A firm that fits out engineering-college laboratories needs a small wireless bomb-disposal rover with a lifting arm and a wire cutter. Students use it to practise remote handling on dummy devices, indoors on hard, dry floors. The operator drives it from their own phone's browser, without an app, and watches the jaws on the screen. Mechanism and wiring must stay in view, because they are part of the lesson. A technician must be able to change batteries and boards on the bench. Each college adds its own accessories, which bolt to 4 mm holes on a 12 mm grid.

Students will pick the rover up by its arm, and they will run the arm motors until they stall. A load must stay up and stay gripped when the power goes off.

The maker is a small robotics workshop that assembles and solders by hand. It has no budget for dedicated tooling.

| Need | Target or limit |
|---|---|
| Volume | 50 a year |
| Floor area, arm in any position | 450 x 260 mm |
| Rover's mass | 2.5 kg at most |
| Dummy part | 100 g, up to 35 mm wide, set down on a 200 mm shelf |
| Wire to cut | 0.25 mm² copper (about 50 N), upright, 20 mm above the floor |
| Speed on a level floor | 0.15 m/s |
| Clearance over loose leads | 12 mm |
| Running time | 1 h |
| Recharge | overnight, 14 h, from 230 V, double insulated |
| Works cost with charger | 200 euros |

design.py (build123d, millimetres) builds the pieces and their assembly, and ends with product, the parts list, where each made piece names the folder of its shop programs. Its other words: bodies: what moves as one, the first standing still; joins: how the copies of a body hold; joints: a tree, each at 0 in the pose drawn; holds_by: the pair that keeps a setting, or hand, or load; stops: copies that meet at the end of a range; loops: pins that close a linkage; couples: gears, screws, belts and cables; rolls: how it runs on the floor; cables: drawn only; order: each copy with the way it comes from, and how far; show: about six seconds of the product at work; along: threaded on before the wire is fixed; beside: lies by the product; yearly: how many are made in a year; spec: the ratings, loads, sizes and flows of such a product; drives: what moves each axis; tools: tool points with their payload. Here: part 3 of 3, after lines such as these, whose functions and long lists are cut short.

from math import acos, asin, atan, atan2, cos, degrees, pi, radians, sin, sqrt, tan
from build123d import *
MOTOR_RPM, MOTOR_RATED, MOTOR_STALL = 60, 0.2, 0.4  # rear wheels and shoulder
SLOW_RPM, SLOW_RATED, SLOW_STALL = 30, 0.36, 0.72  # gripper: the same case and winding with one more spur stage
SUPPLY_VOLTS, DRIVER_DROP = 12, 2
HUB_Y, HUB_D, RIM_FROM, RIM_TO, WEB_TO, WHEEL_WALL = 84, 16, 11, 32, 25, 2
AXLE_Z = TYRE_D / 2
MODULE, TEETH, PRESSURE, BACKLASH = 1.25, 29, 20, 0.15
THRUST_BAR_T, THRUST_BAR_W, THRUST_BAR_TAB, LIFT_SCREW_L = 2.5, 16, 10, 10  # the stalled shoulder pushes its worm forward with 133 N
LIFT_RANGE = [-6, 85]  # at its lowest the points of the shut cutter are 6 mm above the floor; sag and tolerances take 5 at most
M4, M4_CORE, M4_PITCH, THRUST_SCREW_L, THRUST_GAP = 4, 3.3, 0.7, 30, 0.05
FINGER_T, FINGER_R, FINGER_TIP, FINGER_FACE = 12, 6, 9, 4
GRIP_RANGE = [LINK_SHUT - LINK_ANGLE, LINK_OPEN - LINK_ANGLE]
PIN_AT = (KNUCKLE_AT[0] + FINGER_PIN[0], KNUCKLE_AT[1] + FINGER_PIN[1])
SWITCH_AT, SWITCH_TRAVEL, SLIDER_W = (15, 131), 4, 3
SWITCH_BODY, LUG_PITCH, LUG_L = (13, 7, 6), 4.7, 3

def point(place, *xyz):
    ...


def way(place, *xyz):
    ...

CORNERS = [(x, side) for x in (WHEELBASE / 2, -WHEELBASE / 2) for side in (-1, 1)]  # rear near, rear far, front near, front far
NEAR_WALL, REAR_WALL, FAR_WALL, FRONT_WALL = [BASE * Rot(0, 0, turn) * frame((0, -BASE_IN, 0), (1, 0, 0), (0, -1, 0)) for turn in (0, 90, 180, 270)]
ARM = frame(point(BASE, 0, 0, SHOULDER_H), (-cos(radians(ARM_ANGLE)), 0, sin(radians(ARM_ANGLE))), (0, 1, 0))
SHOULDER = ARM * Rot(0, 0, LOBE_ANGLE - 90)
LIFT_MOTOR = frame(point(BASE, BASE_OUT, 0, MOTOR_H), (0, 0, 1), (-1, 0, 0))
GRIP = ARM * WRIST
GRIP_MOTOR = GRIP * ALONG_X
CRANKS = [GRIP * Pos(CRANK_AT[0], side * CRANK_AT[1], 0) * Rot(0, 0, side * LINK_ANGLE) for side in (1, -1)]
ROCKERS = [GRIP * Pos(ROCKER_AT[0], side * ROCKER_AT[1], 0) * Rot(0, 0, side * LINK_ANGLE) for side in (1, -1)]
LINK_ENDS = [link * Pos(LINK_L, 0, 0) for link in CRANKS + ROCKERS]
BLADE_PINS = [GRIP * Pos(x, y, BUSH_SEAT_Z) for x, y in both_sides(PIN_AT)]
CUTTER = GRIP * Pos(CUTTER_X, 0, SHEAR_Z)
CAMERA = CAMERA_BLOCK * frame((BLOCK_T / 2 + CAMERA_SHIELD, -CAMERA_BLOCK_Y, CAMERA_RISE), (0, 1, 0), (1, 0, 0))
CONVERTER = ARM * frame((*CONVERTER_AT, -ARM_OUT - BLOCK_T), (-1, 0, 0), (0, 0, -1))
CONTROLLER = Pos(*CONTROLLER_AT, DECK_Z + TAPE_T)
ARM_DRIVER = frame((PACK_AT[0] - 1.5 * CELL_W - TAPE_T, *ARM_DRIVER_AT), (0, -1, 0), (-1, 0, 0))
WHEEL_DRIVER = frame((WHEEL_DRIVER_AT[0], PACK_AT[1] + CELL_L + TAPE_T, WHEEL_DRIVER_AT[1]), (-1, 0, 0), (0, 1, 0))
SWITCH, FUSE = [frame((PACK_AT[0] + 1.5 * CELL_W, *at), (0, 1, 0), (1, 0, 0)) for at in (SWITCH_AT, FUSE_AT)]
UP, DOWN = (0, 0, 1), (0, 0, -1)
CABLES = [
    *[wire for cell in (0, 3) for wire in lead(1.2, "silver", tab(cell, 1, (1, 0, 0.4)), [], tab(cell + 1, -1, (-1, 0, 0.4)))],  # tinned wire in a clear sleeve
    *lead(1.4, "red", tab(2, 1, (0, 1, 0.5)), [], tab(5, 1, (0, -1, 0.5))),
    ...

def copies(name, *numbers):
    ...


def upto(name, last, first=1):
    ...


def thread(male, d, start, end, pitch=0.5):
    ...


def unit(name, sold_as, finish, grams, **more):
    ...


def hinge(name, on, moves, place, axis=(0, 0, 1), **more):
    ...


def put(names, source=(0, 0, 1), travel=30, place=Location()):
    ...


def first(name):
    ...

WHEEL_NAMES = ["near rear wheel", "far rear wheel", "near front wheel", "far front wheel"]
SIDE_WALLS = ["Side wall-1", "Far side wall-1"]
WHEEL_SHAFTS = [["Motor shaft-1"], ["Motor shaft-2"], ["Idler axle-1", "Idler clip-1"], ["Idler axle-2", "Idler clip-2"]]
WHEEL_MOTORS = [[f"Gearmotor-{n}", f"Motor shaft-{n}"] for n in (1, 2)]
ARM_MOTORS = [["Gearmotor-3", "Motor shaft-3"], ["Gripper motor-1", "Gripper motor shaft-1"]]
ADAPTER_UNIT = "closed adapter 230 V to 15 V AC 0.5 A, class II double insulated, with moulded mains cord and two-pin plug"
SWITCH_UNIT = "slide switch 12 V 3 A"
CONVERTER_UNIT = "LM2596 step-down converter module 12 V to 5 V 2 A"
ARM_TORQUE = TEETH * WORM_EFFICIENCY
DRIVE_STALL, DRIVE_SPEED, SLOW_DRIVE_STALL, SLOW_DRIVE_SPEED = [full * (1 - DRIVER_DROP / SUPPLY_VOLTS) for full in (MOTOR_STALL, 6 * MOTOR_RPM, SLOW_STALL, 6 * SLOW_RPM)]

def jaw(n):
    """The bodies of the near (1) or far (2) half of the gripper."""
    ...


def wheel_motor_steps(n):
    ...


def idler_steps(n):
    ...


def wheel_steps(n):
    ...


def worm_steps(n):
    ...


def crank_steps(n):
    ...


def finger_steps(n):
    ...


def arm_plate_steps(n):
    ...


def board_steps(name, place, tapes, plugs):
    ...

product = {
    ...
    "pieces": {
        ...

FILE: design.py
        **{name: {"bought": f"slotted brass set screw DIN 551 M4x{length}", "material": "brass", "finish": "brass", "threads": [thread(True, M4, (0, 0, 0), (0, 0, -length), M4_PITCH)]}
           for name, length in (("Thrust screw", THRUST_SCREW_L), ("Shoulder thrust screw", LIFT_SCREW_L))},
        "Gear pin": {"bought": "heavy-duty coiled spring pin ISO 8748 2.5 x 22", "material": "spring steel", "finish": "blackened steel"},
        "Worm shim": {"bought": "shim washer DIN 988 6 x 12 x 0.5", "material": "steel", "finish": "steel"},
        "Cross nut": {"bought": "ISO10511 M2.5"}, "Idler clip": {"bought": "DIN6799 4"},
        **{name: {"bought": "ISO10511 M3"} for name in ("Link nut", "Handle nut", "Cutter nut")},
        **{name: {"bought": "ISO7089 M3"} for name in ("Post washer", "Deck washer", "Worm washer", "Bush washer", "Handle washer")},
        # Plain nuts, and screws that go into metal, are set with thread-locker; worms, thrust faces and idler axles are greased.
        "Nose nut": {"bought": "ISO4035 M14x1"}, "Wrist bolt": {"bought": "ISO4017 M3x25"}, "Worm screw": {"bought": "ISO4017 M3x16"}, "Worm set screw": {"bought": "ISO4026 M3x8"},
        "Cutter wave washer": {"bought": "DIN137 M3"}, "Wrist nut": {"bought": "ISO4032 M3"}, "Hub nut": {"bought": "ISO4032 M2.5"}, "Thrust lock nut": {"bought": "ISO4035 M4"},
        **unit("Grommet", "rubber grommet for a 6.5 hole in 1 mm sheet", "black rubber", 0.2, material="rubber"),
        **unit("Camera module", "ESP32-CAM Wi-Fi camera module 5 V 0.5 A", "#161b24 plastic", 10),
        **unit("Camera power plug", "3-way crimp housing 2.54 mm, white, keyed by a blanking pin", "white plastic", 0.4),
        **unit("Camera serial plug", "2-way crimp housing 2.54 mm, black", "black plastic", 0.3),
        **unit("Converter", CONVERTER_UNIT, "#18243f plastic", 8), **unit("Converter capacitor", CONVERTER_UNIT, "aluminium", 1), **unit("Converter trimmer", CONVERTER_UNIT, "#1f66c8 plastic", 1),
        **unit("Battery", "sealed lead-acid battery 4 V 1 Ah", "black plastic", 90),
        # Glue is run on once the wires and string fuses are soldered, and must cover each tab's tip and joint; its beads are drawn as regular shapes, a terminal's 0.5 mm lower than its tab
        **{name: {"bought": f"hot-melt glue bead, {grams} g", "finish": "white plastic", "grams": grams} for name, grams in (
            ("Terminal seal", 0.2), ("Motor seal", 1), ("Converter seal", 0.4), ("Plug seal", 0.1), ("Camera fillet", 0.5), ("Pack fillet", 0.5), ("Wire dab", 0.2))},
        **unit("Block seal", "bead of neutral silicone, 0.2 g", "white plastic", 0.2),
        **unit("Switch", SWITCH_UNIT, "black plastic", 2), **unit("Switch slider", SWITCH_UNIT, "black plastic", 0.1),
        **unit("Fuse holder", "in-line fuse holder with 3 A fuse, 5 x 20", "black plastic", 4),
        **unit("String fuse", "axial-lead fuse 3 A, leads in clear sleeve", "white plastic", 0.5),
        **unit("Foam tape", "double-sided foam tape 22 x 4 x 3", "white plastic", 0.1, material="foam"),
        **unit("Logic plug", "keyed 6-way pin header and plug 2.54 mm", "black plastic", 1), **unit("Twin plug", "keyed 2-way pin header and plug 2.54 mm", "black plastic", 0.4),
        **unit("Charge plug", "2-way plug 2.54 mm, polarised by two ribs", "white plastic", 0.4), **unit("Charge socket", "2-way line socket 2.54 mm, polarised by two keyways", "white plastic", 0.5),
        **unit("Adapter", ADAPTER_UNIT, "black plastic", 280), **unit("Mains plug", ADAPTER_UNIT, "black plastic", 14), **unit("Mains pin", ADAPTER_UNIT, "chrome", 2),
    },
    "bodies": {
        "chassis": ["Deck-1"],
        **{name: [f"Wheel-{n}", f"Tyre-{n}", f"Wheel insert-{n}", f"Wheel screw-{n}", *shaft] for n, (name, shaft) in enumerate(zip(WHEEL_NAMES, WHEEL_SHAFTS), 1)},
        "shoulder worm": ["Worm-1", "Worm set screw-1", "Worm washer-1", "Worm screw-1", "Worm shim-1", "Motor shaft-3"],
        "arm": [
            "Shoulder shaft-1", "Shoulder wheel-1", "Gear pin-1", *upto("Arm plate", 2), *upto("Arm hub", 2), *upto("Cross screw", 2), *upto("Cross nut", 2), *upto("Hub screw", 4), *upto("Hub nut", 4),
            "Gripper frame-1", "Gripper plate-1", *upto("Wrist bolt", 4), *upto("Wrist dowel", 4), *upto("Wrist nut", 4), *upto("Pillar", 6), *upto("Pillar screw", 12), *upto("Link spacer", 4),
            "Thrust block-1", "Thrust screw-1", "Thrust lock nut-1", "Gripper motor-1", "Nose nut-4", "Motor seal-2",
            "Camera block-1", "Camera fillet-1", "Camera module-1", "Block seal-1", "Camera power plug-1", "Plug seal-1", "Camera serial plug-1",
            "Converter block-1", "Converter-1", *upto("Converter capacitor", 2), "Converter trimmer-1", *upto("Converter seal", 2)],
        "gripper worm": ["Worm-2", "Worm set screw-2", "Worm washer-2", "Worm screw-2", "Worm shim-2", "Gripper motor shaft-1"],
        **jaw(1), **jaw(2),
        "upper blade": ["Blade-1", "Cutter screw-1", "Cutter wave washer-1", "Cutter nut-1"],
        "lower blade": ["Blade-2"],
        "slider": ["Switch slider-1"],
    },
    "joins": [
        *[[bracket, "Deck-1", "weld"] for bracket in upto("Wheel bracket", 4)],  # spot welds
        *[[grommet, "Deck-1", "snap"] for grommet in upto("Grommet", 2)],
        *[[f"Shoulder bush-{n}", wall, "press"] for n, wall in enumerate(SIDE_WALLS, 1)],  # the flange is captive between wall and arm plate
        ["Gear pin-1", "Shoulder shaft-1", "press"], ["Gear pin-1", "Shoulder wheel-1", "press"],
        # Glue is hot-melt or the tape's own adhesive; both peel off, so that batteries and boards can be changed.
        *[[name, "Deck-1", "glue"] for name in ("Card-1", "Wire dab-1", *upto("Battery", 6), *upto("Foam tape", 3))],
        *[[f"Terminal seal-{n}", f"Battery-{(n + 1) // 2}", "glue"] for n in range(1, 13)],
        *[[f"String fuse-{n}", f"Battery-{cell}", "solder"] for n, cells in ((1, (2, 3)), (2, (5, 6))) for cell in cells],
        *[[f"Motor seal-{n}", case, "glue"] for n, (case, _) in enumerate(ARM_MOTORS, 1)],
        *[["Pack fillet-1", other, "glue"] for other in ("Deck-1", *upto("Battery", 3))],
        ["Switch-1", "Battery-6", "glue"], ["Fuse holder-1", "Battery-3", "glue"],
        *[[tape, "Controller board-1", "glue"] for tape in upto("Foam tape", 3)],
        *[[tape, other, "glue"] for tape in upto("Foam tape", 5, 4) for other in ("Driver board-1", "Battery-1")],
        *[[tape, other, "glue"] for tape in upto("Foam tape", 7, 6) for other in ("Driver board-2", "Battery-5")],
        # Only a plug's header is soldered, and its housing pulls off; the two are drawn as one
        *[[plug, "Controller board-1", "solder"] for plug in ("Logic plug-1", "Logic plug-2", "Twin plug-1")],
        *[[plug, "Driver board-2", "solder"] for plug in ("Logic plug-3", "Twin plug-2")],
        *[[plug, "Driver board-1", "solder"] for plug in ("Logic plug-4", "Twin plug-3")],
        ["Camera block-1", "Gripper frame-1", "glue"], *[["Camera fillet-1", other, "glue"] for other in ("Camera block-1", "Gripper motor-1")],
        ["Camera module-1", "Camera block-1", "glue"],  # with neutral silicone, as the radio's shield runs too warm for hot-melt
        *[["Block seal-1", other, "glue"] for other in ("Camera module-1", "Camera block-1")],
        *[["Plug seal-1", other, "glue"] for other in ("Camera module-1", "Camera power plug-1")],
        ["Camera power plug-1", "Camera module-1", "press"], ["Camera serial plug-1", "Camera module-1", "press"],  # sprung sockets, pushed on by hand
        ["Converter block-1", "Arm plate-1", "glue"], ["Converter-1", "Converter block-1", "glue"], *[[seal, "Converter-1", "glue"] for seal in upto("Converter seal", 2)],
    ],
    "joints": [
        *[hinge(name, "chassis", name, Pos(x, side * HUB_Y, AXLE_Z), (0, -1, 0)) for name, (x, side) in zip(WHEEL_NAMES, CORNERS)],
        hinge("shoulder", "chassis", "arm", ARM, range=LIFT_RANGE),
        hinge("shoulder worm", "chassis", "shoulder worm", LIFT_MOTOR),
        hinge("gripper", "arm", "near crank", CRANKS[0], range=GRIP_RANGE),
        hinge("gripper worm", "arm", "gripper worm", GRIP_MOTOR),
        hinge("far crank", "arm", "far crank", CRANKS[1], DOWN),
        *[hinge(f"{side} rocker", "arm", f"{side} rocker", ROCKERS[k]) for k, side in enumerate(("near", "far"))],
        *[hinge(f"{side} finger", f"{side} crank", f"{side} finger", LINK_ENDS[k]) for k, side in enumerate(("near", "far"))],
        hinge("upper blade", "near finger", "upper blade", BLADE_PINS[0]),
        hinge("lower blade", "far finger", "lower blade", BLADE_PINS[1]),
        {"name": "power", "type": "slide", "on": "chassis", "moves": "slider", "at": point(SWITCH, 0, 0, SWITCH_BODY[2]), "axis": way(SWITCH, -1, 0, 0),
         "range": [0, SWITCH_TRAVEL], "holds_by": ["Switch slider-1", "Switch-1"]},
    ],
    "stops": [
        *[{"joint": "shoulder", "at": lift, "between": ["Arm plate-2", "Far side wall-1"]} for lift in LIFT_RANGE],
        {"joint": "gripper", "at": GRIP_RANGE[0], "between": ["Finger-1", "Finger-2"]},
        {"joint": "gripper", "at": GRIP_RANGE[1], "between": ["Inner link-1", "Inner link-3"]},
    ],
    "loops": [
        *[{"between": [f"{side} rocker", f"{side} finger"], "at": point(LINK_ENDS[k + 2], 0, 0, 0), "axis": way(GRIP, *UP)} for k, side in enumerate(("near", "far"))],
        {"between": ["upper blade", "lower blade"], "at": point(CUTTER, 0, 0, 0), "axis": way(GRIP, *UP)},
    ],
    "couples": [
        {"follows": "shoulder worm", "drive": "shoulder", "ratio": -TEETH, "between": ["Worm-1", "Shoulder wheel-1"]},
        {"follows": "gripper worm", "drive": "gripper", "ratio": -TEETH, "between": ["Worm-2", "Finger wheel-1"]},
        {"follows": "far crank", "drive": "gripper worm", "ratio": -1 / TEETH, "between": ["Finger wheel-2", "Worm-2"]},
    ],

    # No axis has an encoder or a limit switch: the operator ends each move, or the motor stalls at a stop. The worms hold arm and grip without power.
    # The gripper's torque is that of both cranks together. The front wheels idle: with the rear ones run against each other, the rover turns about its front axle.
    "drives": [
        *[{"joint": name, "by": motor, "rated": MOTOR_RATED, "peak": DRIVE_STALL, "speed": DRIVE_SPEED} for name, motor in zip(WHEEL_NAMES, WHEEL_MOTORS)],
        {"joint": "shoulder", "by": ARM_MOTORS[0], "rated": MOTOR_RATED * ARM_TORQUE, "peak": DRIVE_STALL * ARM_TORQUE, "speed": DRIVE_SPEED / TEETH},
        {"joint": "gripper", "by": ARM_MOTORS[1], "rated": SLOW_RATED * ARM_TORQUE, "peak": SLOW_DRIVE_STALL * ARM_TORQUE, "speed": SLOW_DRIVE_SPEED / TEETH},
    ],
    "tools": [{"on": "Finger-1", "at": point(GRIP, PIN_AT[0] + FINGER_TIP / 2, 0, 0), "payload_kg": 0.1}],
    "rolls": {"along": [-1, 0, 0], "wheels": [[name, f"Tyre-{n}"] for n, name in enumerate(WHEEL_NAMES, 1)]},
    "beside": ["Charger board-1", "Adapter-1", "Mains plug-1", *upto("Mains pin", 2), "Charge socket-1"],
    "cables": CABLES,
    "order": [
        first("Deck-1"), put(upto("Wheel bracket", 4), DOWN), put(upto("Grommet", 2), UP, 10),
        {"group": "base", "steps": [
            first("Rear wall-1"), *worm_steps(1),
            put(copies("Corner post", 1, 2), (-1, 0, 0), 45), put(upto("End screw", 4), (1, 0, 0), 50),
            {"group": "shoulder shaft", "steps": [first("Shoulder shaft-1"), put("Shoulder wheel-1", UP, 70, SHOULDER), put("Gear pin-1", (1, 0, 0), 25, SHOULDER)]},
            put("@shoulder shaft", UP, 45), put("Thrust bar-1", UP, 40, FRONT_WALL),
            *[step for n, wall in ((1, NEAR_WALL), (2, FAR_WALL)) for step in (
                {"group": f"side {n}", "steps": [first(SIDE_WALLS[n - 1]), put(f"Shoulder bush-{n}", UP, 10, wall)]}, put(f"@side {n}", UP, 25, wall))],
            put(copies("Side screw", 2, 4), UP, 15, NEAR_WALL), put(copies("Side screw", 5, 7), UP, 15, FAR_WALL),
            put(copies("Corner post", 3, 4), (-1, 0, 0), 20),
            put(copies("Side screw", 1, 3), UP, 15, NEAR_WALL), put(copies("Side screw", 6, 8), UP, 15, FAR_WALL),
            put("Shoulder thrust screw-1", UP, 30, LIFT_MOTOR), put("Thrust lock nut-2", UP, 25, LIFT_MOTOR),
            put("Front wall-1", UP, 15, FRONT_WALL), put(upto("End screw", 8, 5), UP, 15, FRONT_WALL)]},
        put("Card-1"), put(upto("Post washer", 4)), put("@base"), put(upto("Deck washer", 4), DOWN), put(upto("Deck screw", 4), DOWN),
        *[step for n in (1, 2) for step in wheel_motor_steps(n) + idler_steps(n)], *[step for n in range(1, 5) for step in wheel_steps(n)],
        {"group": "gripper", "steps": [
            first("Gripper frame-1"),
            *[{"put": copies("Wrist bolt", 2 * n - 1, 2 * n), "path": [way(GRIP, 0, (2 * n - 3) * 27, 0), way(GRIP, -15, 0, 0)]} for n in (1, 2)],
            *[put(copies("Wrist dowel", 2 * n - 1, 2 * n), (0, 3 - 2 * n, 0), 30, GRIP) for n in (1, 2)],
            *worm_steps(2), put(upto("Pillar", 6), DOWN, 35, GRIP), put(upto("Pillar screw", 6), UP, 15, GRIP), *crank_steps(1), *crank_steps(2),
            *[put(copies(name, *numbers), DOWN, 35, GRIP) for name, numbers in (
                ("Link spacer", (1, 3)), ("Inner link", (1, 3)), ("Thrust block", (1,)), ("Inner link", (2, 4)), ("Link spacer", (2, 4)))],
            put("Gripper plate-1", DOWN, 15, GRIP), put(upto("Pillar screw", 12, 7), DOWN, 15, GRIP), put("Thrust screw-1", UP, 30, GRIP_MOTOR), put("Thrust lock nut-1", UP, 15, GRIP_MOTOR),
            *finger_steps(1), *finger_steps(2), put(upto("Link screw", 4), UP, 25, GRIP), put(upto("Link nut", 4), DOWN, 15, GRIP),
            *[put(name, UP, 20, GRIP) for name in (upto("Bush washer", 2), "Blade bush-1", "Blade-2", "Blade bush-2", "Blade-1", upto("Handle screw", 2), "Cutter screw-1")],
            *[put(name, DOWN, 15, GRIP) for name in (upto("Handle washer", 2), upto("Handle nut", 2), "Cutter wave washer-1", "Cutter nut-1")]]},
        *arm_plate_steps(1), put("@gripper", UP, 30, ARM), *arm_plate_steps(2),
        put(upto("Wrist nut", 2), DOWN, 30, ARM), put(upto("Wrist nut", 4, 3), UP, 30, ARM),
        put("Camera block-1", UP, 20, GRIP), put("Camera module-1", (0, 1, 0.2), 30, CAMERA), put(["Camera power plug-1", "Camera serial plug-1"], DOWN, 12, CAMERA),
        put("Converter block-1", DOWN, 20, ARM), put(["Converter-1", *upto("Converter capacitor", 2), "Converter trimmer-1"], DOWN, 20, ARM),
        put("Camera fillet-1", (-1, 0, 1), 15, GRIP), put(["Plug seal-1", "Block seal-1"], DOWN, 15, CAMERA), put(upto("Converter seal", 2), UP, 15, CONVERTER),
        put("Motor seal-1", DOWN, 15, LIFT_MOTOR), put("Motor seal-2", DOWN, 15, GRIP_MOTOR),
        *[put(name, UP, 70) for name in upto("Battery", 6)], put("Pack fillet-1", (0, -1, 1), 10), put(upto("Terminal seal", 12)), put(upto("String fuse", 2)), put(["Switch-1", "Switch slider-1"], (1, 0, 0), 20), put("Fuse holder-1", (1, 0, 0), 20),
        *board_steps("Controller board-1", CONTROLLER, upto("Foam tape", 3), ["Logic plug-1", "Logic plug-2", "Twin plug-1"]), put("@controller board-1", UP, 70),
        *board_steps("Driver board-1", ARM_DRIVER, upto("Foam tape", 5, 4), ["Logic plug-4", "Twin plug-3"]), {"put": ["@driver board-1"], "path": [[-1, 0, 0], [0, 0, 55]]},
        *board_steps("Driver board-2", WHEEL_DRIVER, upto("Foam tape", 7, 6), ["Logic plug-3", "Twin plug-2"]), put("@driver board-2", UP, 20, WHEEL_DRIVER),
        put("Charge plug-1", (1, 0, 0), 20), put("Wire dab-1", UP, 10),
        put("Charger board-1"), put("Adapter-1", UP, 50), put(["Mains plug-1", *upto("Mains pin", 2)]), put("Charge socket-1"),
    ],
    "show": [
        {"move": {"shoulder": 45, "gripper": GRIP_RANGE[1]}, "seconds": 1.2},
        {"move": {"roll": 120}, "seconds": 1.2},
        {"move": {"shoulder": LIFT_RANGE[0]}, "seconds": 1.2},
        {"move": {"gripper": GRIP_RANGE[0]}, "seconds": 1},
        {"move": {"shoulder": 70}, "seconds": 1.2},
        {"move": {"roll": 0}, "seconds": 1},
    ],
    "spec": {
        "grams": 2500,
        "volts": SUPPLY_VOLTS, "watts": 18, "run_hours": 1,
        "loads": [
            *[{"joint": name, "newton_metres": stall * ARM_TORQUE} for name, stall in (("shoulder", DRIVE_STALL), ("gripper", SLOW_DRIVE_STALL))],  # both are run until they stall
            {"on": "Gripper frame-1", "newtons": 23, "way": [0, 0, 1]},  # the rover is picked up by its arm
        ],
    },
}
